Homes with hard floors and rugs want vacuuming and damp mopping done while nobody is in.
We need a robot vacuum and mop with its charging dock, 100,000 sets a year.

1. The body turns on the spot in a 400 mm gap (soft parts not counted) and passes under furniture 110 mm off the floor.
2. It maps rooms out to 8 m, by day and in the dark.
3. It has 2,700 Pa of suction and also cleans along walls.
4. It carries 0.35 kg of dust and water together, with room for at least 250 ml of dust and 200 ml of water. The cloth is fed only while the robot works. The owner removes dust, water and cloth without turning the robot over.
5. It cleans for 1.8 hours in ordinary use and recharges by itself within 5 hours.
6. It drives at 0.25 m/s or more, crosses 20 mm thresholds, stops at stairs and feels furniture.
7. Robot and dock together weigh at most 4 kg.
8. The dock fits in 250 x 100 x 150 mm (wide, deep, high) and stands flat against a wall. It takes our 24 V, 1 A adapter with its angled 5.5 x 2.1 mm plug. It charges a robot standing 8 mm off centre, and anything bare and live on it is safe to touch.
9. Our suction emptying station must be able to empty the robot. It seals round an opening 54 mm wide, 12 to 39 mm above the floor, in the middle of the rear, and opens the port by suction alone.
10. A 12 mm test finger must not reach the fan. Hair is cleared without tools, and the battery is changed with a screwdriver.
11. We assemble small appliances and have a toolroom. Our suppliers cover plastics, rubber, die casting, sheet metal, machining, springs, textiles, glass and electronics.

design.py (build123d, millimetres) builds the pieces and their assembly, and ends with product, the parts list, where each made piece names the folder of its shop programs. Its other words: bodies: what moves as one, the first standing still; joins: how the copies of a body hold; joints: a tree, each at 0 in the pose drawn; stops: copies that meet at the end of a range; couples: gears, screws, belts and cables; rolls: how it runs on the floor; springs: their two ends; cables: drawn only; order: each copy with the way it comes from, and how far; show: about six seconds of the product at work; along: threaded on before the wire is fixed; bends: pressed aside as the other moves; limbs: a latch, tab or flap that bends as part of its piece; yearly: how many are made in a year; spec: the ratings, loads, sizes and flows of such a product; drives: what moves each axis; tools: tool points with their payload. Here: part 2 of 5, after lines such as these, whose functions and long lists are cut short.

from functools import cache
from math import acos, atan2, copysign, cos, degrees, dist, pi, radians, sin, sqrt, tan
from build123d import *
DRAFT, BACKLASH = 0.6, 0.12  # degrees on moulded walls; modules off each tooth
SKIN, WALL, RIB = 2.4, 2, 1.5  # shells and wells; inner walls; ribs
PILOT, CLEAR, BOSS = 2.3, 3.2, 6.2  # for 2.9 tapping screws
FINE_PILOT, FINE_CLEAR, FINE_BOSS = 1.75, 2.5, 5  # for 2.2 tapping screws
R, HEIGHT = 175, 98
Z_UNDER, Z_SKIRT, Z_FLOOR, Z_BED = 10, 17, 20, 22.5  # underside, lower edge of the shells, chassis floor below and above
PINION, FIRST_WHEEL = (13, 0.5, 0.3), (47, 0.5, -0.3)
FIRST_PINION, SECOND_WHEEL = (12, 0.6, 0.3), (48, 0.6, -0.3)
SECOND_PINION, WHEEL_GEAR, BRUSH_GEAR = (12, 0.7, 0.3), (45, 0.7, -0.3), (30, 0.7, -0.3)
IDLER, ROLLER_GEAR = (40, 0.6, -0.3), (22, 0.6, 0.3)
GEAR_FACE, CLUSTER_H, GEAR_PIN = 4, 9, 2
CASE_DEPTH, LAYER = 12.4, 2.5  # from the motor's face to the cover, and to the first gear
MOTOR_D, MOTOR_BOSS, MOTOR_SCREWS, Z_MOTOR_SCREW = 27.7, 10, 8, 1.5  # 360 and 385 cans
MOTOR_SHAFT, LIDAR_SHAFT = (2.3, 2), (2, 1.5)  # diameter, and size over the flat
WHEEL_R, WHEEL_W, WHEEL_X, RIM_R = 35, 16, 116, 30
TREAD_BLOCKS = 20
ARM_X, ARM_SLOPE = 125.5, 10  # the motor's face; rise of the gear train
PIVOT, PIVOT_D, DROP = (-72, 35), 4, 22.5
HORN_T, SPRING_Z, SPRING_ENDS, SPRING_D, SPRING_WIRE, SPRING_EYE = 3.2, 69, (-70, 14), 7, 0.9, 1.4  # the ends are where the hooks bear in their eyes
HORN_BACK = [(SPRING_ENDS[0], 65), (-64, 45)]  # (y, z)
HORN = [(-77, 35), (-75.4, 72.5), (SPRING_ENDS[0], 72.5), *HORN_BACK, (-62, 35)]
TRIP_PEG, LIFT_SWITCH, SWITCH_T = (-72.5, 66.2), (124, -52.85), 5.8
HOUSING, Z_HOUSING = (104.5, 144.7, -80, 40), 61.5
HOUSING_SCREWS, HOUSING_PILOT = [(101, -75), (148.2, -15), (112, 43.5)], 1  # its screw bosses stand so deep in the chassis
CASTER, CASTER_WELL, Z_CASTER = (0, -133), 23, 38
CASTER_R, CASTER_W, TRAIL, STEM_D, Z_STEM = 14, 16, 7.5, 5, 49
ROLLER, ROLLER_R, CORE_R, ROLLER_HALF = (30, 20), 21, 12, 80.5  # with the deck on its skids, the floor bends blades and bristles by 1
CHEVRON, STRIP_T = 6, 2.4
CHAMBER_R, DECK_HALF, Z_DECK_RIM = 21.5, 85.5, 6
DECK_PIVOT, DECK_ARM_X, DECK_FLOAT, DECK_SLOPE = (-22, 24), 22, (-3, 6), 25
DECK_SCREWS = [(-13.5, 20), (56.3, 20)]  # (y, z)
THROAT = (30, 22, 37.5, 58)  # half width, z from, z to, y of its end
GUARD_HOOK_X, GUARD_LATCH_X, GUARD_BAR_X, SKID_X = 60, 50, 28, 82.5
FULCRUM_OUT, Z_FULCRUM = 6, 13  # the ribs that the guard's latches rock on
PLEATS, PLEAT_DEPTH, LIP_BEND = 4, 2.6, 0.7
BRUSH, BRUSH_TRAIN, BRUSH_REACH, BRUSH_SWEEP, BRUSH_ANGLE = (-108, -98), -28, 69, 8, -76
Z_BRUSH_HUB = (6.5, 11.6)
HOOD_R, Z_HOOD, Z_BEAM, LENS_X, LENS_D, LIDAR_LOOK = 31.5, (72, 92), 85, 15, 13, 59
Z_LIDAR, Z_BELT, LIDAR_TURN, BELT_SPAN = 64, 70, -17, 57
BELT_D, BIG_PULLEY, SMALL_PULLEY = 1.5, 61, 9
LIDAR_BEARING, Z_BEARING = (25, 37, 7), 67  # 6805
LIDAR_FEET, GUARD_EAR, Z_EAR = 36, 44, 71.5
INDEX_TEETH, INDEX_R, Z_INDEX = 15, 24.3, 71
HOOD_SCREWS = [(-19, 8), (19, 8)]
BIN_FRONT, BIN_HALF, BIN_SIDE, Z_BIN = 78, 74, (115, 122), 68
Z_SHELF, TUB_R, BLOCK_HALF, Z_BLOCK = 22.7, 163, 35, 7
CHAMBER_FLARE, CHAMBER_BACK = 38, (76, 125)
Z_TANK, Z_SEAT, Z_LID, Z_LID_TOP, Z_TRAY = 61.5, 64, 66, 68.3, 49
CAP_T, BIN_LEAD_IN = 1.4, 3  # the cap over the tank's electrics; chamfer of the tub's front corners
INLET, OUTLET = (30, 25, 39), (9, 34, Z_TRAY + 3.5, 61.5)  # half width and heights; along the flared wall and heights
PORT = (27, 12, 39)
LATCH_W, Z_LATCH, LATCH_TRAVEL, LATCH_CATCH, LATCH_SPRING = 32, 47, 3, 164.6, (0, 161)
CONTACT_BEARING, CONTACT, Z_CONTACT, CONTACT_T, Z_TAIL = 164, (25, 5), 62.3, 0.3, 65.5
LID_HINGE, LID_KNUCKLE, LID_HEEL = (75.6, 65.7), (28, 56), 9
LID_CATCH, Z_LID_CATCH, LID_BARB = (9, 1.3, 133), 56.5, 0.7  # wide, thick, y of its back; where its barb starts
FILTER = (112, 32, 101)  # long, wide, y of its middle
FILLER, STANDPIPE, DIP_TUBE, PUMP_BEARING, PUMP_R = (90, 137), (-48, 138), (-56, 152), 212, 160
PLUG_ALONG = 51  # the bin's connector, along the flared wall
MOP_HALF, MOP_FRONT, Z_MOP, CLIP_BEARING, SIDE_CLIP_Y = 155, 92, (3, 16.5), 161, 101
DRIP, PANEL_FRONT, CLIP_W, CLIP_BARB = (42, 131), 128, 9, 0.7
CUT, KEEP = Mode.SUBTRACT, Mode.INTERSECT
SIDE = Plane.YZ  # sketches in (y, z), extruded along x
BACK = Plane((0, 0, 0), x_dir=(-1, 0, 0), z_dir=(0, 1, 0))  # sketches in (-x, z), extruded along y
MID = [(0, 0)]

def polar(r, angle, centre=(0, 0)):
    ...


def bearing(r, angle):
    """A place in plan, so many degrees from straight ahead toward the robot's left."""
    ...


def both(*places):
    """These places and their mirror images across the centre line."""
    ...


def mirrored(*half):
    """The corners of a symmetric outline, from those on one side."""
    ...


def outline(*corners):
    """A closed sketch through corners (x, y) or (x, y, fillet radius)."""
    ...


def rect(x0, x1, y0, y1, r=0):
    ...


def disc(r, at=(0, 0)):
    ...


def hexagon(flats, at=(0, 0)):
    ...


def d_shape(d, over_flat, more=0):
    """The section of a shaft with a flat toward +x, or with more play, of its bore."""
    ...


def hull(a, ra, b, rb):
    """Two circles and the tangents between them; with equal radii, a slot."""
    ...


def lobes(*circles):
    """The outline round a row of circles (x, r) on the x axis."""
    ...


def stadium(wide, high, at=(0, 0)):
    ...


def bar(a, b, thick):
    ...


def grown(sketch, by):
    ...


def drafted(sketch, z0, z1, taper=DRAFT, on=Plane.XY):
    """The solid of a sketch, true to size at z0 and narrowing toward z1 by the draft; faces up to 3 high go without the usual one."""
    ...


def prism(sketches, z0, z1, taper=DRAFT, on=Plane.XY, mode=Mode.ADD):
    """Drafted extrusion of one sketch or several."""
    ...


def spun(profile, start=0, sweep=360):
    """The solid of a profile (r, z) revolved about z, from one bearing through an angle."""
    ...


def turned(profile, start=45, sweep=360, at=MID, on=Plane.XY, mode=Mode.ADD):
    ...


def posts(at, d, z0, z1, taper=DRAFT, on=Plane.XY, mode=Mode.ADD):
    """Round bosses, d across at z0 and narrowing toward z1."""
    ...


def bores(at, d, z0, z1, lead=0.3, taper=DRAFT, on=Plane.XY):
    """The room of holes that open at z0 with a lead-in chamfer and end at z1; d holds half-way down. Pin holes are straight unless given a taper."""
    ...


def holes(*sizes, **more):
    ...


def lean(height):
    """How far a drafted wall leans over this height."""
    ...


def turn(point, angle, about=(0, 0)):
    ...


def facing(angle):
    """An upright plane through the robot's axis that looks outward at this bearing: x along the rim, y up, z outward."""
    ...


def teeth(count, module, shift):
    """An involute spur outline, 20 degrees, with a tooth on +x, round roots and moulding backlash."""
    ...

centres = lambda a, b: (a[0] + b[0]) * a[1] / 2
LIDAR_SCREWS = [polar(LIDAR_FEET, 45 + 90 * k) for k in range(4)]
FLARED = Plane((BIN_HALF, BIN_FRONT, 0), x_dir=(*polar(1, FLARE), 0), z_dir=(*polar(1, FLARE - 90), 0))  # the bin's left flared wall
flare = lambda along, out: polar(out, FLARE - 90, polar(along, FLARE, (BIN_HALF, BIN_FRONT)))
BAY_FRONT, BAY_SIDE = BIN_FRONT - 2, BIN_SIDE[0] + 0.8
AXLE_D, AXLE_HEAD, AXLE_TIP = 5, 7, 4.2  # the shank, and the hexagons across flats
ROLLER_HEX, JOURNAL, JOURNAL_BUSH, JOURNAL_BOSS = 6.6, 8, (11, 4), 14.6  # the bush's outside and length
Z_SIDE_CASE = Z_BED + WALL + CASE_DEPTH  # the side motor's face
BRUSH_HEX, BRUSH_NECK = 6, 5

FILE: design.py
def make_brush_gear():
    """z as in its gearcase: the shaft points to +z, which is down. Its split end snaps through the side brush, and a pull of about 30 N takes the brush off."""
    shoulder, tip = Z_SIDE_CASE - Z_BRUSH_HUB[1], Z_SIDE_CASE - Z_BRUSH_HUB[1] + 3
    neck, under = BRUSH_NECK / 2, Z_SIDE_CASE - Z_BRUSH_HUB[0]  # under: the brush's lower face
    with BuildPart() as gear:
        prism(teeth(*BRUSH_GEAR), 8, CASE_DEPTH - 0.2, 0)
        turned([(5.4, 8), (8, 8), (7.8, 10), (5.6, 10)], mode=CUT)
        posts(MID, JOURNAL, CASE_DEPTH - 0.2, shoulder)
        prism(hexagon(BRUSH_HEX), shoulder, tip)
        turned([(0, tip), (neck, tip), (neck, under - 0.3), (neck + 0.4, under + 0.1), (neck + 0.4, under + 0.4), (neck - 0.5, under + 1.8), (0, under + 1.8)])
        holes(MID, 4, 8, tip - 11)
        prism(rect(-1.2, 1.2, -5, 5), under + 1.8, tip - 9.5, mode=CUT)  # parts the prongs
    return gear.part


def stations(*meshes):
    """Where the shafts of a straight gear train lie, from the output to the motor."""
    places = [0]
    for pair in meshes:
        places.append(places[-1] + centres(*pair))
    return places


WHEEL_TRAIN = stations((WHEEL_GEAR, SECOND_PINION), (SECOND_WHEEL, FIRST_PINION), (FIRST_WHEEL, PINION))
DECK_TRAIN = stations((ROLLER_GEAR, IDLER), (IDLER, FIRST_PINION), (FIRST_WHEEL, PINION))
SIDE_TRAIN = stations((BRUSH_GEAR, SECOND_PINION), (SECOND_WHEEL, FIRST_PINION), (FIRST_WHEEL, PINION))
ARM_LOBES = [(0, 19.3), (WHEEL_TRAIN[3], 14.5)]
DECK_LOBES = [(0, 10.5), (DECK_TRAIN[1], 15.3), (DECK_TRAIN[3], 15.2)]
SIDE_LOBES = [(0, 14.6), (SIDE_TRAIN[1], 17.7), (SIDE_TRAIN[3], 14.5)]
ARM_SCREWS = [(10, 19.4), (10, -19.4), (WHEEL_TRAIN[3] + 11.5, 0)]
DECK_COVER_SCREWS = [(-10.8, 0), (DECK_TRAIN[3] + 12.2, 0)]
SIDE_EARS = [(30, -18.6), (SIDE_TRAIN[3] + 16.3, 0), (SIDE_TRAIN[3], 16.6)]
SIDE_FRAME = Plane((*BRUSH, Z_SIDE_CASE), x_dir=(*polar(1, BRUSH_TRAIN), 0), z_dir=(0, 0, -1))
SIDE_COVER_SCREWS = [(8, -17.6), (SIDE_TRAIN[3], -15.6)]  # their heads locate the unit in the chassis
on_side_unit = lambda places: [tuple(SIDE_FRAME.from_local_coords(p))[:2] for p in places]
SIDE_SCREWS = on_side_unit(SIDE_EARS)
case_room = lambda circles: lobes(*[(x, r - WALL) for x, r in circles])
with_ears = lambda circles, ears, d: lobes(*circles) + [disc(d / 2, p) for p in ears]


def gearcase(circles, train, ears, ear_d, pilot, rests, widest=CASE_DEPTH):
    """A tub for a gear train: the motor seats on z = 0 and the cover on the rim. rests: how high each pin's gear stands."""
    pins, motor = [(x, 0) for x in train[1:3]], train[3]
    prism(lobes(*circles), widest, CASE_DEPTH - widest)
    prism(case_room(circles), CASE_DEPTH, WALL, mode=CUT)
    for ear in ears:
        inside = abs(ear[1]) < 1 and circles[0][0] < ear[0] < circles[-1][0] + circles[-1][1] - WALL
        posts([ear], ear_d, *((WALL, CASE_DEPTH) if inside else (widest, CASE_DEPTH - widest)))
    for pin, rest in zip(pins, rests):
        posts([pin], 5, WALL, rest - 0.1)
        holes([pin], GEAR_PIN - 0.03, rest - 0.1, 0, 0.2, 0)
    holes(ears, pilot, CASE_DEPTH, 3, taper=0.7)
    holes([(motor, 0)], MOTOR_BOSS + 0.1, 0, WALL)
    prism(stadium(5.6, 2 * MOTOR_SCREWS + 5.6, (motor, 0)), WALL, Z_MOTOR_SCREW, mode=CUT)
    holes([(motor, MOTOR_SCREWS), (motor, -MOTOR_SCREWS)], 2.8, WALL, 0, 0)


def gear_cover(circles, train, ears, ear_d, clear):
    """The lid of a gearcase, with a spigot that centres it and seats for the pins."""
    pins = [(x, 0) for x in train[1:3]]
    prism(with_ears(circles, ears, ear_d), CASE_DEPTH, CASE_DEPTH + WALL)
    lip = lobes(*[(x, r - WALL - 0.1) for x, r in circles]) - lobes(*[(x, r - WALL - 1.3) for x, r in circles]) - [disc(ear_d / 2 + 0.4, p) for p in ears]
    prism(lip, CASE_DEPTH, CASE_DEPTH - 0.6)
    posts(pins, 5, CASE_DEPTH, LAYER + CLUSTER_H + 0.2)
    holes(pins, GEAR_PIN + 0.05, LAYER + CLUSTER_H + 0.2, CASE_DEPTH + WALL, 0.2)
    holes(ears, clear, CASE_DEPTH + WALL, CASE_DEPTH)


# ---------------------------------------------------------------- drive wheels
def arm_frame(side):
    """At the axle, on the motor's face: x toward the motor, z outboard."""
    return Plane((side * ARM_X, 0, WHEEL_R), x_dir=(0, -cos(radians(ARM_SLOPE)), sin(radians(ARM_SLOPE))), z_dir=(side, 0, 0))


on_arm = lambda y, z: turn((-y, z - WHEEL_R), -ARM_SLOPE)  # a place of the side view, on the right arm
dropped = lambda p: turn(p, -DROP, PIVOT)
BUSH, BUSH_END = (5, 9, 5), -10
HORN_X = ARM_X + CASE_DEPTH - HORN_T / 2


@cache
def make_right_wheel_arm():
    pivot = on_arm(*PIVOT)
    inboard, outboard = HOUSING[0] + WALL + 0.5 - ARM_X, HOUSING[1] - WALL - 0.5 - ARM_X
    with BuildPart() as arm:
        prism(outline(*[on_arm(*p) for p in HORN]) + hull(pivot, 4.5, (WHEEL_TRAIN[3], -2), 10), CASE_DEPTH, CASE_DEPTH - HORN_T)
        eye = SPRING_ENDS[0] - SPRING_EYE / 2
        prism(hull(on_arm(eye - 2, SPRING_Z), 1.9, on_arm(eye + 0.8, SPRING_Z), 1.9), CASE_DEPTH, CASE_DEPTH - HORN_T)
        holes([on_arm(eye, SPRING_Z)], SPRING_EYE, CASE_DEPTH, CASE_DEPTH - HORN_T, 0)
        posts([on_arm(*TRIP_PEG)], 3, CASE_DEPTH - HORN_T, 2.2)
        posts([pivot], 8.6, CASE_DEPTH - HORN_T, inboard)
        posts([pivot], 8.6, CASE_DEPTH, outboard)
        gearcase(ARM_LOBES, WHEEL_TRAIN, ARM_SCREWS, FINE_BOSS, FINE_PILOT, (LAYER, LAYER))
        posts(MID, 13.2, 0, BUSH_END)
        # seats of two bushes with a shoulder between; the pivot pin is pressed in the middle of its sleeve
        for mouth, way in ((WALL, -1), (BUSH_END, 1)):
            turned([(0, mouth), (BUSH[1] / 2 + 0.3, mouth), (BUSH[1] / 2 + 0.02, mouth + way * 0.4), (BUSH[1] / 2 - 0.02, mouth + way * 2.4), (BUSH[1] / 2 - 0.02, mouth + way * BUSH[2]), (0, mouth + way * BUSH[2])], mode=CUT)
        holes(MID, BUSH[0] + 1.2, WALL - BUSH[2], BUSH_END + BUSH[2], 0, 2)
        turned([(0, outboard), (2.5, outboard), (2.16, outboard - 0.4), (PIVOT_D / 2 - 0.03, 1.4), (PIVOT_D / 2 - 0.03, -1.4), (2.16, inboard + 0.4), (2.5, inboard), (0, inboard)], at=[pivot], mode=CUT)
        # three straight crush ribs carry the pin out to both ends of the drafted bore
        prism([bar(polar(PIVOT_D / 2 - 0.02, a, pivot), polar(2.6, a, pivot), 0.7) for a in (0, 120, 240)], inboard + 0.6, outboard - 0.6, 0)
    return arm.part


def make_left_wheel_arm():
    with BuildPart() as arm:
        add(make_right_wheel_arm())
        mirror(about=Plane.XZ, mode=Mode.REPLACE)
    return arm.part


def make_arm_cover():
    with BuildPart() as cover:
        gear_cover(ARM_LOBES, WHEEL_TRAIN, ARM_SCREWS, FINE_BOSS, FINE_CLEAR)
    return cover.part


AXLE_END = WHEEL_X - WHEEL_W / 2 - ARM_X  # the wheel's inner face, in the arm's frame
HUB_DISH, AXLE_STUB = 1.4, 4  # room for the clip; the round end that carries it
AXLE_GROOVE, AXLE_NOSE = (3.2, AXLE_END + HUB_DISH - 0.7, AXLE_END + HUB_DISH), AXLE_END - 0.4  # DIN 6799 3.2


def make_wheel_axle():
    d, z0, z1 = AXLE_GROOVE
    with BuildPart() as axle:
        prism(hexagon(AXLE_HEAD), LAYER + 1.5, LAYER + 4.3, 0)
        turned([(0, LAYER + 1.5), (AXLE_D / 2 - 0.02, LAYER + 1.5), (AXLE_D / 2 - 0.02, BUSH_END - 0.3), (0, BUSH_END - 0.3)])
        prism(hexagon(AXLE_TIP), BUSH_END - 0.3, z1 + 0.5, 0)
        turned([(0, z1 + 0.5), (AXLE_STUB / 2, z1 + 0.5), (AXLE_STUB / 2, z1), (d / 2, z1), (d / 2, z0), (AXLE_STUB / 2, z0), (AXLE_STUB / 2, AXLE_NOSE + 0.3), (AXLE_STUB / 2 - 0.3, AXLE_NOSE), (0, AXLE_NOSE)])
    return axle.part


def make_wheel_hub():
    """A dish, z = 0 at its closed inner face; the arm's bearing boss reaches into it."""
    boss, floor = BUSH_END - 0.3 - AXLE_END, HUB_DISH + WALL
    with BuildPart() as hub:
        turned([(0, HUB_DISH), (10, HUB_DISH), (11.4, 0), (RIM_R, 0), (RIM_R - lean(WHEEL_W), WHEEL_W), (RIM_R - 1.9, WHEEL_W), (RIM_R - 2.1, WALL), (12.2, WALL), (10.8, floor),
                (9.2, floor), (9, WHEEL_W - 3), (7.6, WHEEL_W - 3), (7.4, floor), (4.6, floor), (4.5, boss), (0, boss)])
        prism([bar(polar(8.6, 60 * k), polar(RIM_R - 1.5, 60 * k), 1.4) for k in range(6)], WALL, 10)
        prism(hexagon(AXLE_TIP + 0.05), boss, HUB_DISH, mode=CUT)
    return hub.part


def make_tyre():
    half, step = WHEEL_W / 2, 360 / TREAD_BLOCKS
    with BuildPart() as tyre:
        turned([(RIM_R, 0), (WHEEL_R - 2.2, 0), (WHEEL_R - 2, half), (WHEEL_R - 2.2, WHEEL_W), (RIM_R - lean(WHEEL_W), WHEEL_W)])
        for start, edge in ((0, 0), (step / 2, WHEEL_W)):
            lugs = [(disc(WHEEL_R) - disc(WHEEL_R - 3)) & outline((0, 0), polar(50, start + step * (k - 0.29)), polar(50, start + step * (k + 0.29))) for k in range(TREAD_BLOCKS)]
            prism(lugs, half, edge)
    return tyre.part


def eye_window():
    """The mould's steel passes through the roof to form the underside of the spring's eye."""
    return drafted(rect(HORN_X - 2.4, HORN_X + 2.4, SPRING_ENDS[1] - 2.5, SPRING_ENDS[1] + 2.6), Z_HOUSING - WALL, SPRING_Z - 1.5)


def housing_room():
    x0, x1, y0, y1 = HOUSING
    plan = rect(x0 + WALL, x1 - WALL, y0 + WALL, y1 - WALL, 1)
    hood = drafted(disc(WHEEL_R + 1.4, (0, WHEEL_R)), 100, 130, 0, SIDE)[0] & drafted(rect(x0 + WALL + lean(Z_HOUSING - WALL - Z_BED), ARM_X, -36, 36), Z_HOUSING - WALL, 80)[0]
    return [*drafted(plan, Z_BED, Z_HOUSING - WALL), hood.solid(), *eye_window()]


def motor_arch():
    y = -WHEEL_TRAIN[3] * cos(radians(ARM_SLOPE)) + 0.8
    return drafted(outline((y - 15.9, Z_BED), (y - 15.4, Z_HOUSING - WALL - 0.5, 12), (y + 15.4, Z_HOUSING - WALL - 0.5, 12), (y + 15.9, Z_BED)), HOUSING[0] - 1, HOUSING[0] + 4, 0, SIDE)


@cache
def make_left_wheel_housing():
    x0, x1, y0, y1 = HOUSING
    (yb, zb), (ya, za) = map(dropped, HORN_BACK)
    stop = ya + (yb - ya) * (Z_HOUSING - za) / (zb - za)  # where the horn meets the end of its slot
    with BuildPart() as housing:
        prism(rect(*HOUSING, 3), Z_BED, Z_HOUSING)
        add(drafted(disc(WHEEL_R + 1.4 + WALL, (0, WHEEL_R)), 100, 130, 0, SIDE)[0] & drafted(rect(x0 + lean(Z_HOUSING - Z_BED), ARM_X + WALL, -38, 38), Z_HOUSING, 80)[0])
        prism([hull(p, BOSS / 2, (min(max(p[0], x0 + 1.6), x1 - 1.6), min(p[1], y1 - 1.6)), 1.2) for p in HOUSING_SCREWS], Z_BED, Z_BED + 10)
        posts(HOUSING_SCREWS, BOSS - 0.1, Z_BED, Z_BED - HOUSING_PILOT)
        # the spring's post, with an eye for its hook
        prism(rect(HORN_X - 1.9, HORN_X + 1.9, SPRING_ENDS[1] + 2.2, SPRING_ENDS[1] + 11, 0.5), Z_HOUSING, SPRING_Z + 1.5)
        prism(rect(HORN_X - 1.75, HORN_X + 1.75, SPRING_ENDS[1] - 2, SPRING_ENDS[1] + 3, 0.8), SPRING_Z - 1.5, SPRING_Z + 1.5)
        holes([(HORN_X, SPRING_ENDS[1] + SPRING_EYE / 2)], SPRING_EYE, SPRING_Z + 1.5, SPRING_Z - 1.5, 0)
        add(housing_room(), mode=CUT)
        add(motor_arch(), mode=CUT)
        prism(rect(ARM_X + 1.2, HORN_X + 3, y0 + WALL + 0.6, stop), Z_HOUSING - WALL, Z_HOUSING, mode=CUT)
        prism(rect(ARM_X + 5, ARM_X + CASE_DEPTH + 1, -1, 1.4), Z_HOUSING - WALL, WHEEL_R + ARM_LOBES[0][1] + 0.18)  # upper stop
        posts([(LIFT_SWITCH[0] + dx, LIFT_SWITCH[1]) for dx in (3.25, -3.25)], 2.04, Z_HOUSING, Z_HOUSING + 3)
        holes([PIVOT], PIVOT_D + 0.15, x0, x0 + 3, on=SIDE)
        holes([PIVOT], PIVOT_D + 0.15, x1, x1 - 3, on=SIDE)
        holes(HOUSING_SCREWS, PILOT, Z_BED - HOUSING_PILOT, Z_BED + 8.7)
    return housing.part


def make_right_wheel_housing():
    with BuildPart() as housing:
        add(make_left_wheel_housing())
        mirror(about=Plane.YZ, mode=Mode.REPLACE)
    return housing.part


def coil(outer, wire, length):
    with BuildPart() as spring:
        turned([(outer / 2 - wire, 0), (outer / 2, 0), (outer / 2, length), (outer / 2 - wire, length)])
    return spring.part


WHEEL_SPRING_L = SPRING_ENDS[1] - SPRING_ENDS[0]


def make_wheel_spring():
    return coil(SPRING_D, SPRING_WIRE, WHEEL_SPRING_L)


# ---------------------------------------------------------------- caster
Z_FORK, CHEEK = 30, (8.3, 11.3)
FORK_ROOM = [(0, 23), (19.9, 23), (19.6, Z_FORK, 1), (0, Z_FORK)]

def make_caster_fork():
    with BuildPart() as fork:
        turned([(0, 23), (21.7, 23), (21.5, Z_FORK + WALL, 2), (5, Z_FORK + WALL), (4.9, Z_CASTER - 0.1), (0, Z_CASTER - 0.1)])
        turned(FORK_ROOM, mode=CUT)
        cheek = outline((-4, Z_FORK), (TRAIL - 4, CASTER_R - 4, 3), (TRAIL + 4, CASTER_R - 4, 3), (TRAIL + 7, Z_FORK))
        for side in (1, -1):
            add(drafted(cheek, -20, 20, 0, SIDE)[0] & drafted(rect(*sorted(side * x for x in CHEEK), -20, 20), Z_FORK, 5)[0])
            holes([(TRAIL, CASTER_R)], 2.96, side * CHEEK[1], side * CHEEK[0], on=SIDE)
        holes(MID, STEM_D - 0.04, Z_FORK, Z_CASTER - 0.1, taper=0.5)
    return fork.part


def make_caster_wheel():
    half = CASTER_W / 2
    with BuildPart() as wheel:
        with BuildSketch(Plane.XZ):
            with BuildLine():
                ThreePointArc((CASTER_R - 2, -half), (CASTER_R, 0), (CASTER_R - 2, half))
                Polyline((CASTER_R - 2, half), (10.4, half), (10.2, 1), (3.5, 1), (3.3, half), (1.75, half), (1.58, 0), (1.75, -half), (3.3, -half), (3.5, -1), (10.2, -1), (10.4, -half), (CASTER_R - 2, -half))
            make_face()
        revolve(axis=Axis.Z)
    return wheel.part


STEM_GROOVE, STEM_TOP = (4, Z_STEM + 0.1, Z_STEM + 0.85), Z_STEM + 3


def make_caster_stem():
    d, z0, z1 = STEM_GROOVE
    with BuildPart() as stem:
        turned([(0, Z_FORK - 1.6), (4, Z_FORK - 1.6, 0.4), (4, Z_FORK), (STEM_D / 2, Z_FORK), (STEM_D / 2, z0), (d / 2, z0), (d / 2, z1), (STEM_D / 2, z1), (STEM_D / 2, STEM_TOP - 0.4), (STEM_D / 2 - 0.4, STEM_TOP), (0, STEM_TOP)])
    return stem.part


# ---------------------------------------------------------------- brush deck
DECK_FRAME = Plane((-DECK_HALF, *ROLLER), x_dir=(0, -cos(radians(DECK_SLOPE)), sin(radians(DECK_SLOPE))), z_dir=(-1, 0, 0))
on_deck = lambda y, z: turn((ROLLER[0] - y, z - ROLLER[1]), -DECK_SLOPE)
CAP_W, Z_LEDGE = 12, 22
GUARD_HOOKS = [(x, ROLLER[0] + way * (CHAMBER_R + WALL), way) for x, way in both((GUARD_HOOK_X, -1), (GUARD_LATCH_X, 1))]
fulcrums = lambda play=0, past=0: [rect(x - RIB / 2 - play, x + RIB / 2 + play, wall - 1, wall + FULCRUM_OUT + past) for x, wall, way in GUARD_HOOKS if way > 0]
throat_outline = lambda more=0: outline(*mirrored((THROAT[0] + WALL + more, ROLLER[1]), (THROAT[0] + WALL + more - lean(THROAT[2] + WALL - ROLLER[1]), THROAT[2] + WALL + more, 5 + more)))


def chamber_room():
    y, z = ROLLER
    splay = CHAMBER_R + lean(z - Z_DECK_RIM)
    section = (disc(CHAMBER_R, ROLLER) & rect(0, 60, z, 60)) + outline((y - CHAMBER_R, z), (y - splay, Z_DECK_RIM), (y + splay, Z_DECK_RIM), (y + CHAMBER_R, z))
    return (drafted(section, -100, 100, 0, SIDE)[0] & drafted(rect(-DECK_HALF + 2.1, DECK_HALF - 2.1, -20, 80), Z_DECK_RIM, 50)[0]).solid()


def cap_slot():
    y, z = ROLLER
    return drafted(outline((y - CAP_W / 2 - 0.25, Z_DECK_RIM), (y - CAP_W / 2, z + CAP_W / 2, 5.9), (y + CAP_W / 2, z + CAP_W / 2, 5.9), (y + CAP_W / 2 + 0.25, Z_DECK_RIM)), DECK_HALF - 4, DECK_HALF + 1, 0, SIDE)


def throat_room():
    half, z0, z1, end = THROAT
    return drafted(rect(-half, half, z0, z1, 3), end, ROLLER[0] + 8, on=BACK)


def make_brush_deck():
    (y, z), outer, end = ROLLER, CHAMBER_R + WALL, THROAT[3]
    with BuildPart() as deck:
        prism(disc(outer, ROLLER) & rect(0, 60, z, 60), -100, 100, 0, SIDE)
        prism(rect(-DECK_HALF + 0.2, DECK_HALF - 0.2, -20, 80), z, 50, mode=KEEP)
        prism(rect(-DECK_HALF + 0.2, DECK_HALF - 0.2, y - outer, y + outer), z, Z_DECK_RIM)
        for more, start in ((0, y), (0.4, end - 1.6)):  # the throat, and the ridge that holds the bellows' cuff on it
            add(drafted(throat_outline(more), start, end + 1, 0, BACK)[0] & drafted(rect(-50, 50, start if more else 0, end), z, 50)[0])
        # arms to the pivot, ledges for the guard's hooks, ribs for its latches, bosses for the gearcase
        prism([rect(x - 2, x + 2, DECK_PIVOT[0] - 4, y - CHAMBER_R, 1) for x in (DECK_ARM_X, -DECK_ARM_X)], z, DECK_PIVOT[1] + 4)
        prism([rect(x - 6, x + 6, wall - 1, wall + 1) for x, wall, _ in GUARD_HOOKS], z, Z_LEDGE)
        prism(fulcrums(), z, Z_FULCRUM)
        prism(outline((-DECK_HALF + 0.2, DECK_SCREWS[0][0]), (-DECK_HALF + 10, DECK_SCREWS[0][0]), (-DECK_HALF + 18, y - CHAMBER_R), (-DECK_HALF + 0.2, y - CHAMBER_R)), z, z + 2.6)
        posts(DECK_SCREWS, BOSS, -DECK_HALF, -DECK_HALF + 11, 0, SIDE)
        turned([(0, -DECK_HALF + 11), (BOSS / 2, -DECK_HALF + 11), (1, -DECK_HALF + 12), (0, -DECK_HALF + 12)], at=DECK_SCREWS, on=SIDE)
        add(chamber_room(), mode=CUT)
        add(throat_room(), mode=CUT)
        add(cap_slot(), mode=CUT)
        holes([ROLLER], JOURNAL_BOSS + 0.2, -DECK_HALF, -DECK_HALF + 3, on=SIDE)
        holes(DECK_SCREWS, PILOT, -DECK_HALF, -DECK_HALF + 10, on=SIDE)
        for side in (1, -1):
            holes([DECK_PIVOT], 2.96, side * (DECK_ARM_X + 2), side * (DECK_ARM_X - 2), taper=0, on=SIDE)
    return deck.part


DECK_EARS = [on_deck(*p) for p in DECK_SCREWS]
Z_JOURNAL_BUSH, BOSS_END, STUB_END = LAYER - 0.1 - JOURNAL_BUSH[1], -2.8, CASE_DEPTH + WALL + 1.7
deck_lugs = lambda: [hull(DECK_EARS[0], 3.6, (DECK_EARS[0][0], -10), 5), hull(DECK_EARS[1], 3.6, (-4, 2), 7)]


def make_deck_gearcase():
    with BuildPart() as case:
        prism(deck_lugs(), 0, WALL)
        gearcase(DECK_LOBES, DECK_TRAIN, DECK_COVER_SCREWS, FINE_BOSS, FINE_PILOT, (LAYER + CLUSTER_H - GEAR_FACE, LAYER), 0)
        posts(MID, JOURNAL_BOSS, 0, BOSS_END)
        posts(MID, JOURNAL_BOSS, WALL, LAYER - 0.1)
        holes(MID, JOURNAL_BUSH[0] - 0.06, LAYER - 0.1, Z_JOURNAL_BUSH, taper=0)
        holes(MID, JOURNAL + 0.6, Z_JOURNAL_BUSH, BOSS_END, 0)
        holes(DECK_EARS, CLEAR, WALL, 0)
    return case.part


def make_deck_gear_cover():
    with BuildPart() as cover:
        gear_cover(DECK_LOBES, DECK_TRAIN, DECK_COVER_SCREWS, FINE_BOSS, FINE_CLEAR)
        posts(MID, 7, LAYER + CLUSTER_H + 0.2, STUB_END, 0)  # holds the steel pin that the roller gear runs on
        holes(MID, 2.96, STUB_END, LAYER + CLUSTER_H + 0.2, taper=0)
    return cover.part


def make_hair_seal():
    with BuildPart() as seal:
        prism(disc(JOURNAL_BOSS / 2 - 0.3) - disc(JOURNAL / 2 - 0.15), 0, 1)
    return seal.part


def chevron(thick, half=ROLLER_HALF - 1.5):
    """The V of a roller strip, seen from above; x along the roller."""
    corners = [(-half, -CHEVRON), (0, CHEVRON), (half, -CHEVRON)]
    return outline(*[(x, y + thick / 2) for x, y in corners], *[(x, y - thick / 2) for x, y in corners[::-1]])


def barrel(r, half=100):
    return drafted(disc(r), -half, half, 0, SIDE)[0]


GROOVE_R, CORE_BORE = 10, 16.6
CORE_MOUTH = CORE_BORE / 2 + lean(ROLLER_HALF / 2)


def roller_grooves():
    groove = (drafted(chevron(STRIP_T + 0.14), 13, 5)[0] - barrel(GROOVE_R)).solid()
    return [groove.rotate(Axis.X, 90 * k) for k in range(4)]


def core_bores():
    return [bores(MID, CORE_BORE, side * ROLLER_HALF, side, on=SIDE)[0] for side in (1, -1)]


def make_roller_core():
    with BuildPart() as core:
        add(barrel(CORE_R, ROLLER_HALF))
        add(core_bores(), mode=CUT)
        add(roller_grooves(), mode=CUT)
    return core.part


@cache
def roller_strip():
    with BuildPart() as strip:
        prism(chevron(STRIP_T, ROLLER_HALF - 1.7), 5, ROLLER_R + 1, 0)
        add(barrel(ROLLER_R), mode=KEEP)
        add(barrel(GROOVE_R - 0.02), mode=CUT)
        for x in (GUARD_BAR_X, -GUARD_BAR_X):  # gaps for the guard's bars
            prism(disc(ROLLER_R + 1) - disc(15.2), x - 2, x + 2, 0, SIDE, CUT)
    return strip.part


def make_roller_blade():
    return roller_strip()


def make_bristle_strip():  # the bristles are drawn as the room that they fill
    return roller_strip()


def roller_end(hub):
    """A flanged spigot with a hub; z = 0 at the core's end, +z outward."""
    turned([(0, 1), (CORE_R + 0.6, 1), (CORE_R + 0.6, 0), (CORE_MOUTH - 0.04, 0), (CORE_MOUTH - 0.11, -6.5), (CORE_MOUTH - 0.5, -7), (CORE_MOUTH - 1.4, -7), (CORE_MOUTH - 1.6, -0.8), (hub, -0.8), (hub - 0.1, -7), (0, -7)])


def make_roller_plug():
    with BuildPart() as plug:
        roller_end(3.4)
        holes(MID, 2.96, 1, -7, taper=0)
    return plug.part


def make_roller_coupling():
    with BuildPart() as coupling:
        roller_end(5.4)
        prism(hexagon(ROLLER_HEX + 0.22), 1, -5.8, mode=CUT)
    return coupling.part


def make_roller_cap():
    """Carries the roller's idle bush against a shoulder; z = 0 inside the deck's end wall, y up."""
    foot = Z_DECK_RIM - ROLLER[1]
    with BuildPart() as cap:
        prism(disc(10), 0, -1.3)
        prism(outline((-CAP_W / 2 + 0.1, foot), (-CAP_W / 2 + 0.1, CAP_W / 2 - 0.05, 5.8), (CAP_W / 2 - 0.1, CAP_W / 2 - 0.05, 5.8), (CAP_W / 2 - 0.1, foot)), 0, 2.6)
        posts(MID, 9, 2.6, 3.6)
        holes(MID, 5.96, -1.3, 2.7, taper=0)
        holes(MID, 4, 2.7, 3.6, 0)
    return cap.part


Z_GUARD, Z_GUARD_PARTING = 3.6, 4.4


def barb_windows():
    """The mould's steel passes through the frame: under each square barb, and between the two legs of each latch."""
    room = lambda x, y, way, start, end, top: drafted(rect(x - 5.3, x + 5.3, *sorted((y + way * start, y + way * end))), Z_GUARD, top)[0]
    return [*[room(*hook, -1.3, 1.5, Z_LEDGE + 0.05) for hook in GUARD_HOOKS], *[room(*hook, 3, 6.4, Z_LEDGE + 1.8) for hook in GUARD_HOOKS if hook[2] > 0]]


def make_brush_guard():
    """Two fixed hooks in front; behind, two U-shaped latches, whose free legs, pushed toward the roller, rock on the deck's ribs and draw the barbs back. It rides on two skids."""
    y = ROLLER[0]
    with BuildPart() as guard:
        prism(outline((y - 27.5, Z_DECK_RIM), (y - 27.5, 5), (y - 23, Z_GUARD), (y + 28, Z_GUARD), (y + 28, Z_DECK_RIM)), -DECK_HALF + 0.3, DECK_HALF + 0.5, 0, SIDE)
        prism(rect(-ROLLER_HALF + 0.5, ROLLER_HALF - 0.5, y - 16, y + 16, 2), Z_GUARD, Z_DECK_RIM, mode=CUT)
        prism([rect(x - 0.8, x + 0.8, y - 17, y + 17) for x in (GUARD_BAR_X, -GUARD_BAR_X)], 2.4, Z_GUARD_PARTING)
        for x in (SKID_X, -SKID_X):
            add(drafted(outline((y - 18, Z_GUARD), (y - 5, 0, 12), (y + 5, 0, 12), (y + 18, Z_GUARD)), x - 2, x + 2, 0, SIDE)[0] & drafted(rect(x - 1.2, x + 1.2, 0, 60), Z_GUARD, -1)[0])
        for x, wall, way in GUARD_HOOKS:
            back = [(7.68, Z_LEDGE + 3.4, 1.2), (7.9, Z_GUARD_PARTING)] if way > 0 else [(2.6, Z_LEDGE + 3.4), (3.1, Z_GUARD_PARTING + 1)]
            hook = [(0.35, back[1][1]), (0.35, Z_LEDGE + 1.2), (1.5, Z_LEDGE + 3.4), *back]
            add(drafted(outline(*[(wall + way * out, *rest) for out, *rest in hook]), x - 6, x + 6, 0, SIDE)[0] & drafted(rect(x - 5, x + 5, -10, 70), Z_GUARD_PARTING, 30)[0])
        add(barb_windows(), mode=CUT)
        # slots with a lead-in for the deck's ribs, which also locate the guard sideways
        prism(fulcrums(0.45, 0.15), Z_LEDGE + 3.4, Z_FULCRUM - 1, mode=CUT)
        prism(fulcrums(1.1, 0.4), Z_LEDGE + 3.4, Z_LEDGE + 2.2, 30, mode=CUT)
        prism(rect(-5, 5, y - 26.4, y - 24.2), Z_DECK_RIM, Z_LEDGE + 3.4)  # key: the wrong way round, it meets the throat
        prism([rect(x - 10, x + 10, y + 17.5, y + 19.5) for x in (-60, -20, 20, 60)], Z_GUARD, Z_DECK_RIM, mode=CUT)  # slots for the lip
    return guard.part


def make_guard_lip():
    y = ROLLER[0]
    with BuildPart() as lip:
        prism(outline((y + 13.5, 0), (y + 14.6, 0), (y + 20.5, 2.6), (y + 20.5, Z_GUARD), (y + 17, Z_GUARD), (y + 17, 2.4)), -ROLLER_HALF + 2, ROLLER_HALF - 2, 0, SIDE)
        prism([rect(x - 9.95, x + 9.95, y + 17.55, y + 19.45) for x in (-60, -20, 20, 60)], Z_GUARD, Z_DECK_RIM - 0.2)
    return lip.part


LIP_TIP = BIN_FRONT + LIP_BEND + 0.6
beyond_lip = lambda: drafted(rect(-44, 44, BIN_FRONT + LIP_BEND, 120), Z_BIN, 5)  # the lip ends on the slope of the bin's front, which bends it back
lip_outline = lambda inset: rect(-40.1 + inset, 40.1 - inset, 11.9 + inset, 47.5 - inset, 8.7 - inset)


def pleats(inset):
    """The pleated part of the bellows, from its cuff to its collar."""
    start, end = THROAT[3] + 1, BAY_FRONT - 4
    steps = 2 * PLEATS - 1
    folds = [(start + (end - start) * k / steps + dy, inset + PLEAT_DEPTH * (1 - k % 2)) for k in range(steps + 1) for dy in ((-0.2, 0.2) if 0 < k < steps else (0,))]
    return Solid.make_loft([(BACK.offset(y) * rect(-35.8 + d, 35.8 - d, 16.2 + d, 43.2 - d, 4 - inset)).face().outer_wire() for y, d in folds], ruled=True)


def bellows_room():
    end = THROAT[3]
    collar = rect(-34.3, 34.3, 17.7, 41.7, 2.5)
    return [*drafted(throat_outline(), end - 3.5, end + 0.2, 0, BACK), *drafted(rect(-31.7, 31.7, 20.3, 39.1, 2.5), end + 0.2, end + 1, 0, BACK), pleats(1.5),
            *drafted(collar, BAY_FRONT - 4, LIP_TIP, 0, BACK), *drafted(lip_outline(1), LIP_TIP, BAY_FRONT - 0.2, 53, BACK)]


def make_bellows():
    """Silicone, 30 Shore A. Its collar slides up into the notch of the bay's wall, and the bottom cover shuts it in."""
    end = THROAT[3]
    with BuildPart() as boot:
        prism(rect(-35.8 + PLEAT_DEPTH, 35.8 - PLEAT_DEPTH, 16.2 + PLEAT_DEPTH, 43.2 - PLEAT_DEPTH, 4), end + 1, end - 3.5, 0, BACK)
        add(pleats(0))
        prism(rect(-35.8, 35.8, 16.2, 43.2, 4), BAY_FRONT, BAY_FRONT - 4, 0, BACK)
        prism(rect(-37, 37, 16.2, 44.2, 4), BAY_FRONT - SKIN - 0.1, BAY_FRONT - SKIN - 1.1, on=BACK)  # bead behind the bay's wall
        prism(lip_outline(0), LIP_TIP, BAY_FRONT, 45, BACK)
        add(bellows_room(), mode=CUT)
        add(beyond_lip(), mode=CUT)
    return boot.part


# ---------------------------------------------------------------- side brush
def make_side_gearcase():
    with BuildPart() as case:
        gearcase(SIDE_LOBES, SIDE_TRAIN, SIDE_EARS, BOSS, PILOT, (LAYER, LAYER))
        posts(SIDE_COVER_SCREWS, FINE_BOSS, CASE_DEPTH, 0)
        holes(SIDE_COVER_SCREWS, FINE_PILOT, CASE_DEPTH, 3, taper=0.7)
    return case.part


def make_side_gear_cover():
    end = Z_SIDE_CASE - Z_BRUSH_HUB[1] - 0.2
    with BuildPart() as cover:
        gear_cover(SIDE_LOBES, SIDE_TRAIN, SIDE_EARS, BOSS, CLEAR)
        posts(SIDE_COVER_SCREWS, FINE_BOSS, CASE_DEPTH, CASE_DEPTH + WALL)
        holes(SIDE_COVER_SCREWS, FINE_CLEAR, CASE_DEPTH + WALL, CASE_DEPTH)
        posts(MID, 12.1, CASE_DEPTH + WALL, end)
        holes(MID, JOURNAL + 0.05, CASE_DEPTH, end)
    return cover.part


TUFT_D, TUFT_ROOT, Z_TUFT, TUFT_BEND = 3.6, 12, (7.9, -0.1), 1.95  # its seat aims the tuft into the floor, which bends its tip up
TUFT = Plane((TUFT_ROOT, -BRUSH_SWEEP, Z_TUFT[0]), x_dir=(0, 1, 0), z_dir=(BRUSH_REACH - TUFT_ROOT, 0, Z_TUFT[1] - Z_TUFT[0]))


def make_bristle_tuft():  # the bristles are drawn as the room that they fill
    with BuildPart() as tuft:
        posts(MID, 2.4, 0, 16, 0)
        for t in (0, 1 / 3, 2 / 3, 1):
            with BuildSketch(Plane((0, TUFT_BEND * t * t, 16 + t * (BRUSH_REACH - TUFT_ROOT - 16)))):
                Circle(1.2 + t * (TUFT_D / 2 - 1.2))
        loft()
    return tuft.part


def make_side_brush():
    """The hexagon carries the torque; the shaft's barbs only keep the brush on."""
    z0, z1 = Z_BRUSH_HUB
    with BuildPart() as brush:
        turned([(0, z0), (9.9, z0), (10, z0 + 3), (5.6, z0 + 3), (5.6, z1), (0, z1)])
        arm = outline((2, -BRUSH_SWEEP + 5), (2, -BRUSH_SWEEP - 1), (8, -BRUSH_SWEEP - 2.5), (TUFT_ROOT + 14, -BRUSH_SWEEP - 2.3, 1), (TUFT_ROOT + 14, -BRUSH_SWEEP + 2.3, 1), (10, -BRUSH_SWEEP + 2.6))
        prism([arm.rotate(Axis.Z, 120 * k) for k in range(3)], z0, z0 + 3)
        seat = drafted(stadium(2.44, 8, (0, -2.78)), 0, 16, 0, TUFT)[0]
        add([seat.rotate(Axis.Z, 120 * k) for k in range(3)], mode=CUT)
        prism(hexagon(BRUSH_HEX + 0.15), z1, z1 - 3.3, mode=CUT)
        holes(MID, BRUSH_NECK + 0.2, z0, z1 - 3.3)
    return brush.part


# ---------------------------------------------------------------- lidar
Z_ROTOR = Z_BEARING + LIDAR_BEARING[2] + 3  # the top of the rotor's table
BASE_EARS = [(0, GUARD_EAR), (0, -GUARD_EAR)]
LIDAR_MOTOR_SCREWS = [(BELT_SPAN, 8.5), (BELT_SPAN, -8.5)]


def make_lidar_base():
    bore, top = LIDAR_BEARING[0] / 2, Z_BEARING + LIDAR_BEARING[2]
    with BuildPart() as base:
        plan = hull((0, 0), 33, (BELT_SPAN, 0), 14) + [hull((0, 0), 9, p, 4.2) for p in LIDAR_SCREWS + BASE_EARS]
        prism(plan, Z_LIDAR, Z_LIDAR + WALL, 1.5)
        turned([(0, Z_LIDAR), (bore + 1.9, Z_LIDAR), (bore + 1.7, Z_BEARING), (bore - 0.02, Z_BEARING), (bore - 0.09, top - 0.5), (bore - 0.5, top), (0, top)])
        # teeth that the head's light barrier counts; the short one marks the heading
        step = 360 / INDEX_TEETH
        for k in range(INDEX_TEETH):
            turned([(INDEX_R - 0.65, Z_LIDAR + WALL), (INDEX_R + 0.65, Z_LIDAR + WALL), (INDEX_R + 0.6, Z_INDEX), (INDEX_R - 0.6, Z_INDEX)], k * step - LIDAR_TURN, step / (2 if k else 4))
        holes(MID, 21, top, Z_LIDAR + WALL)
        holes(MID, 8, Z_LIDAR + WALL, Z_LIDAR)
        posts(BASE_EARS, BOSS, Z_LIDAR + WALL, Z_EAR)
        holes(BASE_EARS, PILOT, Z_EAR, Z_LIDAR)
        holes(LIDAR_SCREWS, CLEAR, Z_LIDAR + WALL, Z_LIDAR)
        holes([(BELT_SPAN, 0)], 6.1, Z_LIDAR, Z_LIDAR + WALL)
        holes(LIDAR_MOTOR_SCREWS, 2.2, Z_LIDAR + WALL, Z_LIDAR, 0)
    return base.part


ROTOR_RIM = (BIG_PULLEY - BELT_D) / 2


def make_lidar_rotor():
    seat, top = LIDAR_BEARING[1] / 2, Z_BEARING + LIDAR_BEARING[2]
    with BuildPart() as rotor:
        turned([(8, Z_ROTOR), (ROTOR_RIM - 0.08, Z_ROTOR), (ROTOR_RIM + 0.02, Z_BELT - 1), (HOOD_R, Z_BELT - 2), (HOOD_R, Z_BEARING), (ROTOR_RIM - 1.6, Z_BEARING), (ROTOR_RIM - 1.8, top + 1), (seat + 2, top + 1), (seat + 1.9, Z_BEARING),
                (seat + 0.4, Z_BEARING), (seat + 0.09, Z_BEARING + 0.4), (seat + 0.02, top), (seat - 1.5, top), (seat - 1.6, top + 1), (8, top + 1)])
        posts(HOOD_SCREWS, FINE_BOSS, Z_ROTOR, Z_HOOD[1] - 1.6)
        holes(HOOD_SCREWS, FINE_PILOT, Z_HOOD[1] - 1.6, Z_ROTOR + 0.5, taper=0.7)
        prism(rect(INDEX_R - 3.3, INDEX_R + 3.2, -2.5, 2.5), Z_ROTOR, top + 1, mode=CUT)  # for the light barrier
    return rotor.part


HOOD_ROOM = [(0, Z_HOOD[0]), (ROTOR_RIM + 0.15, Z_HOOD[0]), (ROTOR_RIM - 0.1, Z_HOOD[1] - 1.6), (0, Z_HOOD[1] - 1.6)]


def lens_openings():
    return [drafted(stadium(LENS_D + 0.3, LENS_D - 1.5, (x, Z_BEAM)), 40, 18, on=facing(0))[0] for x in (LENS_X, -LENS_X)]


def make_lidar_hood():
    with BuildPart() as hood:
        turned([(0, Z_HOOD[0]), (HOOD_R, Z_HOOD[0]), (HOOD_R - 0.25, Z_HOOD[1], 1), (0, Z_HOOD[1])])
        turned(HOOD_ROOM, mode=CUT)
        add(lens_openings(), mode=CUT)
        holes(HOOD_SCREWS, FINE_CLEAR, Z_HOOD[1], Z_HOOD[1] - 1.6)
    return hood.part


PULLEY_D, PULLEY_H, PULLEY_GROOVE = 10.5, 4.4, 2


def make_lidar_pulley():
    floor, mid = (SMALL_PULLEY - BELT_D) / 2, PULLEY_H / 2
    with BuildPart() as pulley:
        turned([(0, 0), (PULLEY_D / 2, 0), (PULLEY_D / 2, mid - PULLEY_GROOVE / 2), (floor, mid - PULLEY_GROOVE / 2, 0.99), (floor, mid + PULLEY_GROOVE / 2, 0.99), (PULLEY_D / 2, mid + PULLEY_GROOVE / 2), (PULLEY_D / 2, PULLEY_H), (0, PULLEY_H)])
        prism(d_shape(*LIDAR_SHAFT, -0.06), 0, PULLEY_H, 0, mode=CUT)
    return pulley.part


# ---------------------------------------------------------------- bin and tank
HINGE_SEAT, HINGE_EYE = 1.48, 1.65  # one grips a 1.5 pin by its knurl, the other lets it pass and turn
Z_FILTER, FILTER_H = Z_TRAY + 4.5, 8.2  # the fine filter squeezes the prefilter from 4 to 3


def bin_levels(inset=0):
    """The bin's plan at each of its depths, all true to size at its top: (sketch, z of the underside)."""
    plan = outline(*mirrored((BIN_HALF, BIN_FRONT), BIN_SIDE, (BIN_SIDE[0], 200))) & disc(R)
    middle = outline(*mirrored((BIN_HALF - BIN_LEAD_IN, BIN_FRONT), (BIN_HALF, BIN_FRONT + 2 * BIN_LEAD_IN), (BIN_HALF, 200)))
    levels = [(plan, Z_SHELF), (middle & disc(R), Z_SKIRT), (middle & disc(TUB_R + 0.6), Z_UNDER), (rect(-BLOCK_HALF - 0.6, BLOCK_HALF + 0.6, 130, 200) & disc(R), Z_UNDER)]
    return [(grown(s, -inset) if inset else s, z + (WALL if inset else 0)) for s, z in levels]


@cache
def bin_solid(inset=0):
    with BuildPart(mode=Mode.PRIVATE) as body:
        for sketch, z in bin_levels(inset):
            prism(sketch, Z_BIN, z)
    return body.part


def chamber(out):
    """The dust chamber's plan, grown from the middle of its rear partition and the outside of its other walls."""
    return grown(outline(*mirrored((BIN_HALF, BIN_FRONT), flare(CHAMBER_FLARE, 0), CHAMBER_BACK)), out)


def behind_partition(out):
    """All that lies behind a line this far from the middle of the partition."""
    start = polar(-10, degrees(atan2(CHAMBER_BACK[1] - flare(CHAMBER_FLARE, 0)[1], CHAMBER_BACK[0] - flare(CHAMBER_FLARE, 0)[0])), flare(CHAMBER_FLARE, 0))
    return grown(outline(*mirrored(CHAMBER_BACK, start, (140, start[1]), (140, 220))), -out)


tank_cover_plan = lambda gap: grown(bin_levels()[0][0], -1.3 - gap) & behind_partition(0.2 + gap)
LATCH_POCKET = (LATCH_W / 2 + 2.3, 152.3)  # half width, front
Z_TUNNEL = PORT[2] + WALL
contact_plane = lambda side: facing(side * CONTACT_BEARING)
CONTACT_R = R + 0.4


def latch_pocket(play=0):
    half, front = LATCH_POCKET
    return drafted(rect(-half - 0.2, half + 0.2, front - 0.2 + play, 200) & disc(R - 2.2 - play), Z_BIN, Z_TUNNEL)


def bin_top_rooms():
    """What is cut from the bin's top: the seats of lid and tank cover, the latch's pocket, notches for contacts and connector."""
    return [*drafted(rect(-130, 130, 60, 140) - behind_partition(0.3), Z_BIN, Z_SEAT), *drafted(tank_cover_plan(0), Z_BIN, Z_TANK),
            *latch_pocket(), *drafted(outline(*mirrored((LATCH_W / 2 + 0.2, Z_LATCH - LATCH_TRAVEL, 7), (LATCH_W / 2 + 0.5, Z_BIN))), 168, 180, 0, BACK),
            *[drafted(rect(-3.3, 3.3, Z_TAIL, Z_BIN), 170, 180, 0, contact_plane(side))[0] for side in (1, -1)],
            *drafted(rect(PLUG_ALONG - 6.1, PLUG_ALONG + 6.1, Z_TANK + WALL, Z_BIN), -4, 1, 0, FLARED)]


def bin_front_windows():
    half, z0, z1 = INLET
    x0, x1 = flare(OUTLET[0], -1)[0], flare(OUTLET[1], -0.5)[0]
    return [*drafted(rect(-half, half, z0, z1, 5), BIN_FRONT - 1, BIN_FRONT + 4, on=BACK), (drafted(rect(-x1, -x0, *OUTLET[2:], 2), BIN_FRONT, 112, on=BACK)[0] - drafted(chamber(-3.5), 40, 70, 0)[0] - drafted(behind_partition(-2), 40, 70, 0)[0]).solids().sort_by(SortBy.VOLUME)[-1]]


def port_room():
    return drafted(rect(-PORT[0], PORT[0], *PORT[1:], 2.5), R + 1, CHAMBER_BACK[1] - 3, on=BACK)


def clip_notches():
    """Notches in the tub for the mop plate's four clips; those at the sides also locate it fore and aft."""
    rear = [drafted(rect(x - 7, x + 7, 12, 15), 130, 180, 0, BACK)[0] - drafted(disc(TUB_R - 0.9), 0, 20, 0)[0] for x, _ in both(bearing(TUB_R, CLIP_BEARING))]
    return [*[r.solid() for r in rear], *[drafted(rect(SIDE_CLIP_Y - CLIP_W / 2 - 0.2, SIDE_CLIP_Y + CLIP_W / 2 + 0.2, 12, 15), side * (BIN_HALF - 1.5), side * 180, 0, SIDE)[0] for side in (1, -1)]]


BALANCE_HOLES = both((PORT[0] + 7, 142))
TRAY_RESTS = both((45, BIN_FRONT + 3), (45, CHAMBER_BACK[1] - 2))


def make_bin():
    half, front = LATCH_POCKET
    with BuildPart() as body:
        add(bin_solid())
        add(bin_solid(2.2), mode=CUT)
        # partition, port tunnel, latch pocket, standpipe and the ribs that carry the filter tray
        inside = [*drafted(behind_partition(-1.6) - behind_partition(1.6), Z_UNDER + 1, Z_BIN), *drafted(rect(-PORT[0] - 2.2, PORT[0] + 2.2, CHAMBER_BACK[1], 180), Z_UNDER + 1, Z_TUNNEL),
                  *drafted(rect(-half - 2.2, half + 2.2, front - 2.2, 180), Z_TUNNEL, Z_BIN)]
        for solid in inside:
            add(solid & bin_solid(1))
        posts([STANDPIPE], 8.6, Z_UNDER + 1, Z_TANK)
        prism([rect(x - 1.1, x + 1.1, y - 2.2, y + 2.2) for x, y in TRAY_RESTS], Z_UNDER + 1, Z_TRAY)
        # the face runs down past the chassis shelves, and the port's block below it
        skirt = drafted(bin_levels()[0][0], Z_BIN, Z_SKIRT)[0] - spun([(0, Z_SKIRT), (R - 2.3, Z_SKIRT), (R - 2.4, Z_SHELF), (0, Z_SHELF)])
        add(skirt & drafted(rect(-130, 130, 100, 200), Z_SKIRT, Z_SHELF, 0)[0])
        prism((rect(-BLOCK_HALF + 0.05, BLOCK_HALF - 0.05, 158, 200) & disc(R - 0.65)) - (rect(-BLOCK_HALF + WALL, BLOCK_HALF - WALL, 150, 200) & disc(R - 3.2)), Z_UNDER, Z_BLOCK)
        for side in (1, -1):
            prism(stadium(CONTACT[0] + 8, CONTACT[1] + 5.6, (0, Z_CONTACT)), R - 1.6, CONTACT_R, on=contact_plane(side))
        add(bin_top_rooms(), mode=CUT)
        posts([LATCH_SPRING], 4.2, Z_TUNNEL, Z_TUNNEL + 2)  # seats the latch's spring
        y, z = LID_HINGE
        lug = outline((y - 2.2, z - 2.6, 2), (BIN_FRONT + 1, z - 6), (BIN_FRONT + 1, Z_SEAT), (BIN_FRONT - 0.4, Z_SEAT), (BIN_FRONT - 0.5, z + 2.2, 1.8), (y - 2.15, z + 2.2, 1.9))
        for side in (1, -1):
            cheeks = sorted(side * (LID_KNUCKLE[1] + dx) for dx in (0.15, 3.2))
            add(drafted(lug, -70, 70, 0, SIDE)[0] & drafted(rect(-cheeks[1], -cheeks[0], 55, 70), BIN_FRONT + 1, 70, on=BACK)[0])
            holes([LID_HINGE], HINGE_EYE, side * (LID_KNUCKLE[1] + 3.2), side * (LID_KNUCKLE[1] + 0.2), 0.2, on=SIDE)
        add([*bin_front_windows(), *port_room(), *clip_notches()], mode=CUT)
        holes([STANDPIPE], 4.6, Z_TANK, Z_UNDER)
        holes(BALANCE_HOLES, 5, Z_UNDER + WALL, Z_UNDER, 0)
    return body.part


CONTACT_PEG, CONTACT_PEG_R = 2.4, R - 8
PUMP_AT, Z_PUMP, Z_TUBE, Z_CAP_ROOF = bearing(PUMP_R, PUMP_BEARING), Z_TANK - 11, Z_TANK + 3.5, Z_BIN - CAP_T
FILLER_WELL = [(62, 175), (62, 143), (88, 126.3), (100, 130.5), (113, 150)]
LATCH_BARB_FRONT, KEEPER = 159.2, LID_CATCH[2] + 1.9
pump_pocket = lambda more: hull(polar(11, PUMP_BEARING, PUMP_AT), 6.6 + more, polar(-11, PUMP_BEARING, PUMP_AT), 6.6 + more)
catch_pocket = lambda more: rect(-7 - more, 7 + more, LID_CATCH[2] - 3 - more, KEEPER + 2.2 + more, 1 + more)
latch_notch = lambda: rect(-LATCH_W / 2 - 0.4, LATCH_W / 2 + 0.4, LATCH_BARB_FRONT - 0.4, 200)
cover_pockets = lambda more: [*drafted(pump_pocket(more), Z_TANK + WALL, Z_PUMP), *drafted(catch_pocket(more), Z_TANK + WALL, Z_LID_CATCH - 3.7)]

def make_tank_cover():
    top = Z_TANK + WALL
    with BuildPart() as cover:
        prism(tank_cover_plan(0.15) - latch_notch(), Z_TANK, top)
        prism(pump_pocket(1.8), Z_TANK, Z_PUMP - 1.8)
        prism(catch_pocket(1.8), Z_TANK, Z_LID_CATCH - 5.5)
        add(cover_pockets(0), mode=CUT)
        for side in (1, -1):  # a rib and a peg for each contact's tail, and a sill under it where it passes the cap's rim
            on_tail = lambda sketch: sketch.rotate(Axis.Z, side * CONTACT_BEARING)
            prism(on_tail(rect(-1.2, 1.2, -R + 2, -CONTACT_PEG_R + 2) + rect(-3.2, 3.2, -R + 1.6, -R + 3)), top, Z_TAIL)
            posts([bearing(CONTACT_PEG_R, side * CONTACT_BEARING)], CONTACT_PEG - 0.1, Z_TAIL, Z_CAP_ROOF - 0.1)
        holes([FILLER], 14, top, Z_TANK)
        holes([STANDPIPE, DIP_TUBE], 3.6, top, Z_TANK)
    return cover.part


def cap_plan():
    """It leaves out the filler's well, which drains back into the tank, the latch, and a finger's room at the lid's tab."""
    return tank_cover_plan(0.15) - outline(*FILLER_WELL) - latch_notch() - rect(-20, 20, 100, KEEPER + 0.4)


def cap_room():
    """Under the cap, with its notches for the contacts' tails and the connector."""
    notch = lambda x, half, top: rect(x - half, x + half, Z_TANK + WALL, top)
    return [*drafted(grown(cap_plan(), -CAP_T), Z_TANK + WALL, Z_CAP_ROOF, 0), *drafted(notch(PLUG_ALONG, 6.05, Z_CAP_ROOF - 0.25), -4, 0, 0, FLARED),
            *[drafted(notch(0, 3.3, Z_TAIL + CONTACT_T + 0.05), R - 4, R, 0, contact_plane(side))[0] for side in (1, -1)]]


def make_tank_cap():
    """Sealed on over pump, hoses, leads and the contacts' tails. Its keeper hangs into the tank cover's pocket and holds the lid's catch."""
    y, z = LID_CATCH[2] + 0.15, Z_LID_CATCH - 0.22
    with BuildPart() as cap:
        prism(cap_plan(), Z_TANK + WALL, Z_BIN)
        add(cap_room(), mode=CUT)
        keeper = outline((y, z), (y, z + 0.6), (KEEPER, z + 1.9), (KEEPER + 0.11, Z_BIN), (KEEPER + 1.7, Z_BIN), (KEEPER + 1.57, z))
        add(drafted(keeper, -7, 7, 0, SIDE)[0] & drafted(rect(-6, 6, 120, 150), Z_BIN, 50)[0])
    return cap.part


def make_fill_plug():
    top = Z_TANK + WALL
    with BuildPart() as plug:
        prism(hull((0, 0), 9, (-13, 8), 4), top, top + 2)
        turned([(5, top), (7.3, top), (7.3, Z_TANK - 1.2), (6.4, Z_TANK - 2.4), (5.2, Z_TANK - 2.4)])
        holes(MID, 1.3, top + 2, top, 0)  # vent
    return plug.part


def behind_catch():
    """The room behind the lid's tab and catch, above the barb."""
    y, z = LID_CATCH[2], Z_LID_CATCH
    return drafted(outline((y + LID_BARB, z - 1.5), (y + LID_BARB, z - 1.2), (y, z), (y - lean(80 - z), 80), (y + 10, 80), (y + 10, z - 1.5)), -12, 12, 0, SIDE)


def make_bin_lid():
    """A pull of about 12 N on its tab draws the catch's barb past the keeper."""
    (y, z), (wide, thick, back) = LID_HINGE, LID_CATCH
    with BuildPart() as lid:
        prism(chamber(0) & grown(bin_levels()[0][0], -0.3), Z_LID, Z_LID_TOP)
        prism(rect(-11, 11, CHAMBER_BACK[1] - 2, back), Z_LID, Z_LID_TOP)  # finger tab
        catch = outline((back - thick - 0.15, Z_LID), (back - thick, Z_LID_CATCH - 2.9), (back - 0.4, Z_LID_CATCH - 2.9), (back + LID_BARB, Z_LID_CATCH - 1.5), (back + LID_BARB, Z_LID))
        add(drafted(catch, -wide, wide, 0, SIDE)[0] & drafted(rect(-wide / 2, wide / 2, 120, 150), Z_LID, 50)[0])
        add(behind_catch(), mode=CUT)
        for side in (1, -1):  # knuckles with a heel that stops the open lid
            prism(hull(LID_HINGE, 2.2, (y - LID_HEEL, z), 0.9) + rect(y, BIN_FRONT + 1, Z_LID, Z_LID_TOP), side * LID_KNUCKLE[0], side * LID_KNUCKLE[1], 0, SIDE)
        prism(outline(*mirrored((LID_KNUCKLE[1] + 0.05, 70), (LID_KNUCKLE[1] + 0.05, BIN_FRONT + 0.3), (130, BIN_FRONT + 0.3), (130, 200))), Z_LID_TOP, 50, mode=KEEP)
        ribs = [rect(x - 0.8, x + 0.8, *sorted(FILTER[2] + way * (FILTER[1] / 2 - dy) for dy in (0, 5))) for x in (-30, 30) for way in (1, -1)]
        prism(ribs, Z_LID, Z_FILTER + FILTER_H)  # they hold the filter down by its frame, and the air passes between them
        for side in (1, -1):
            holes([LID_HINGE], HINGE_SEAT, side * LID_KNUCKLE[1], side * (LID_KNUCKLE[1] - 5.5), 0.2, 0, SIDE)
    return lid.part


INLET_FLAP, INLET_FLAP_FAST = (64, 21, 0.5), 4  # wide, high, thick; the strip along its top that is glued
Z_INLET_FLAP = INLET[2] + INLET_FLAP_FAST + 1
ON_INLET = Plane((0, BIN_FRONT + 2.2 + lean(Z_BIN - Z_INLET_FLAP), Z_INLET_FLAP), x_dir=(-1, 0, 0), z_dir=(0, cos(radians(DRAFT)), sin(radians(DRAFT))))


def make_inlet_flap():
    """Hangs inside the dirt inlet: the air lifts it, and it lies shut when the bin is carried."""
    wide, high, thick = INLET_FLAP
    with BuildPart() as flap:
        prism(rect(-wide / 2, wide / 2, -high, 0, 2), 0, thick)
    return flap.part


GASKET_T = 3  # a third of it is squeezed out


def make_lid_gasket():
    with BuildPart() as gasket:
        prism(grown((chamber(0) & grown(bin_levels()[0][0], -0.3)), -0.1) - chamber(-4.5), 0, GASKET_T)
    return gasket.part


filter_plan = lambda more: rect(-FILTER[0] / 2 - more, FILTER[0] / 2 + more, FILTER[2] - FILTER[1] / 2 - more, FILTER[2] + FILTER[1] / 2 + more, 2 + max(more, 0))
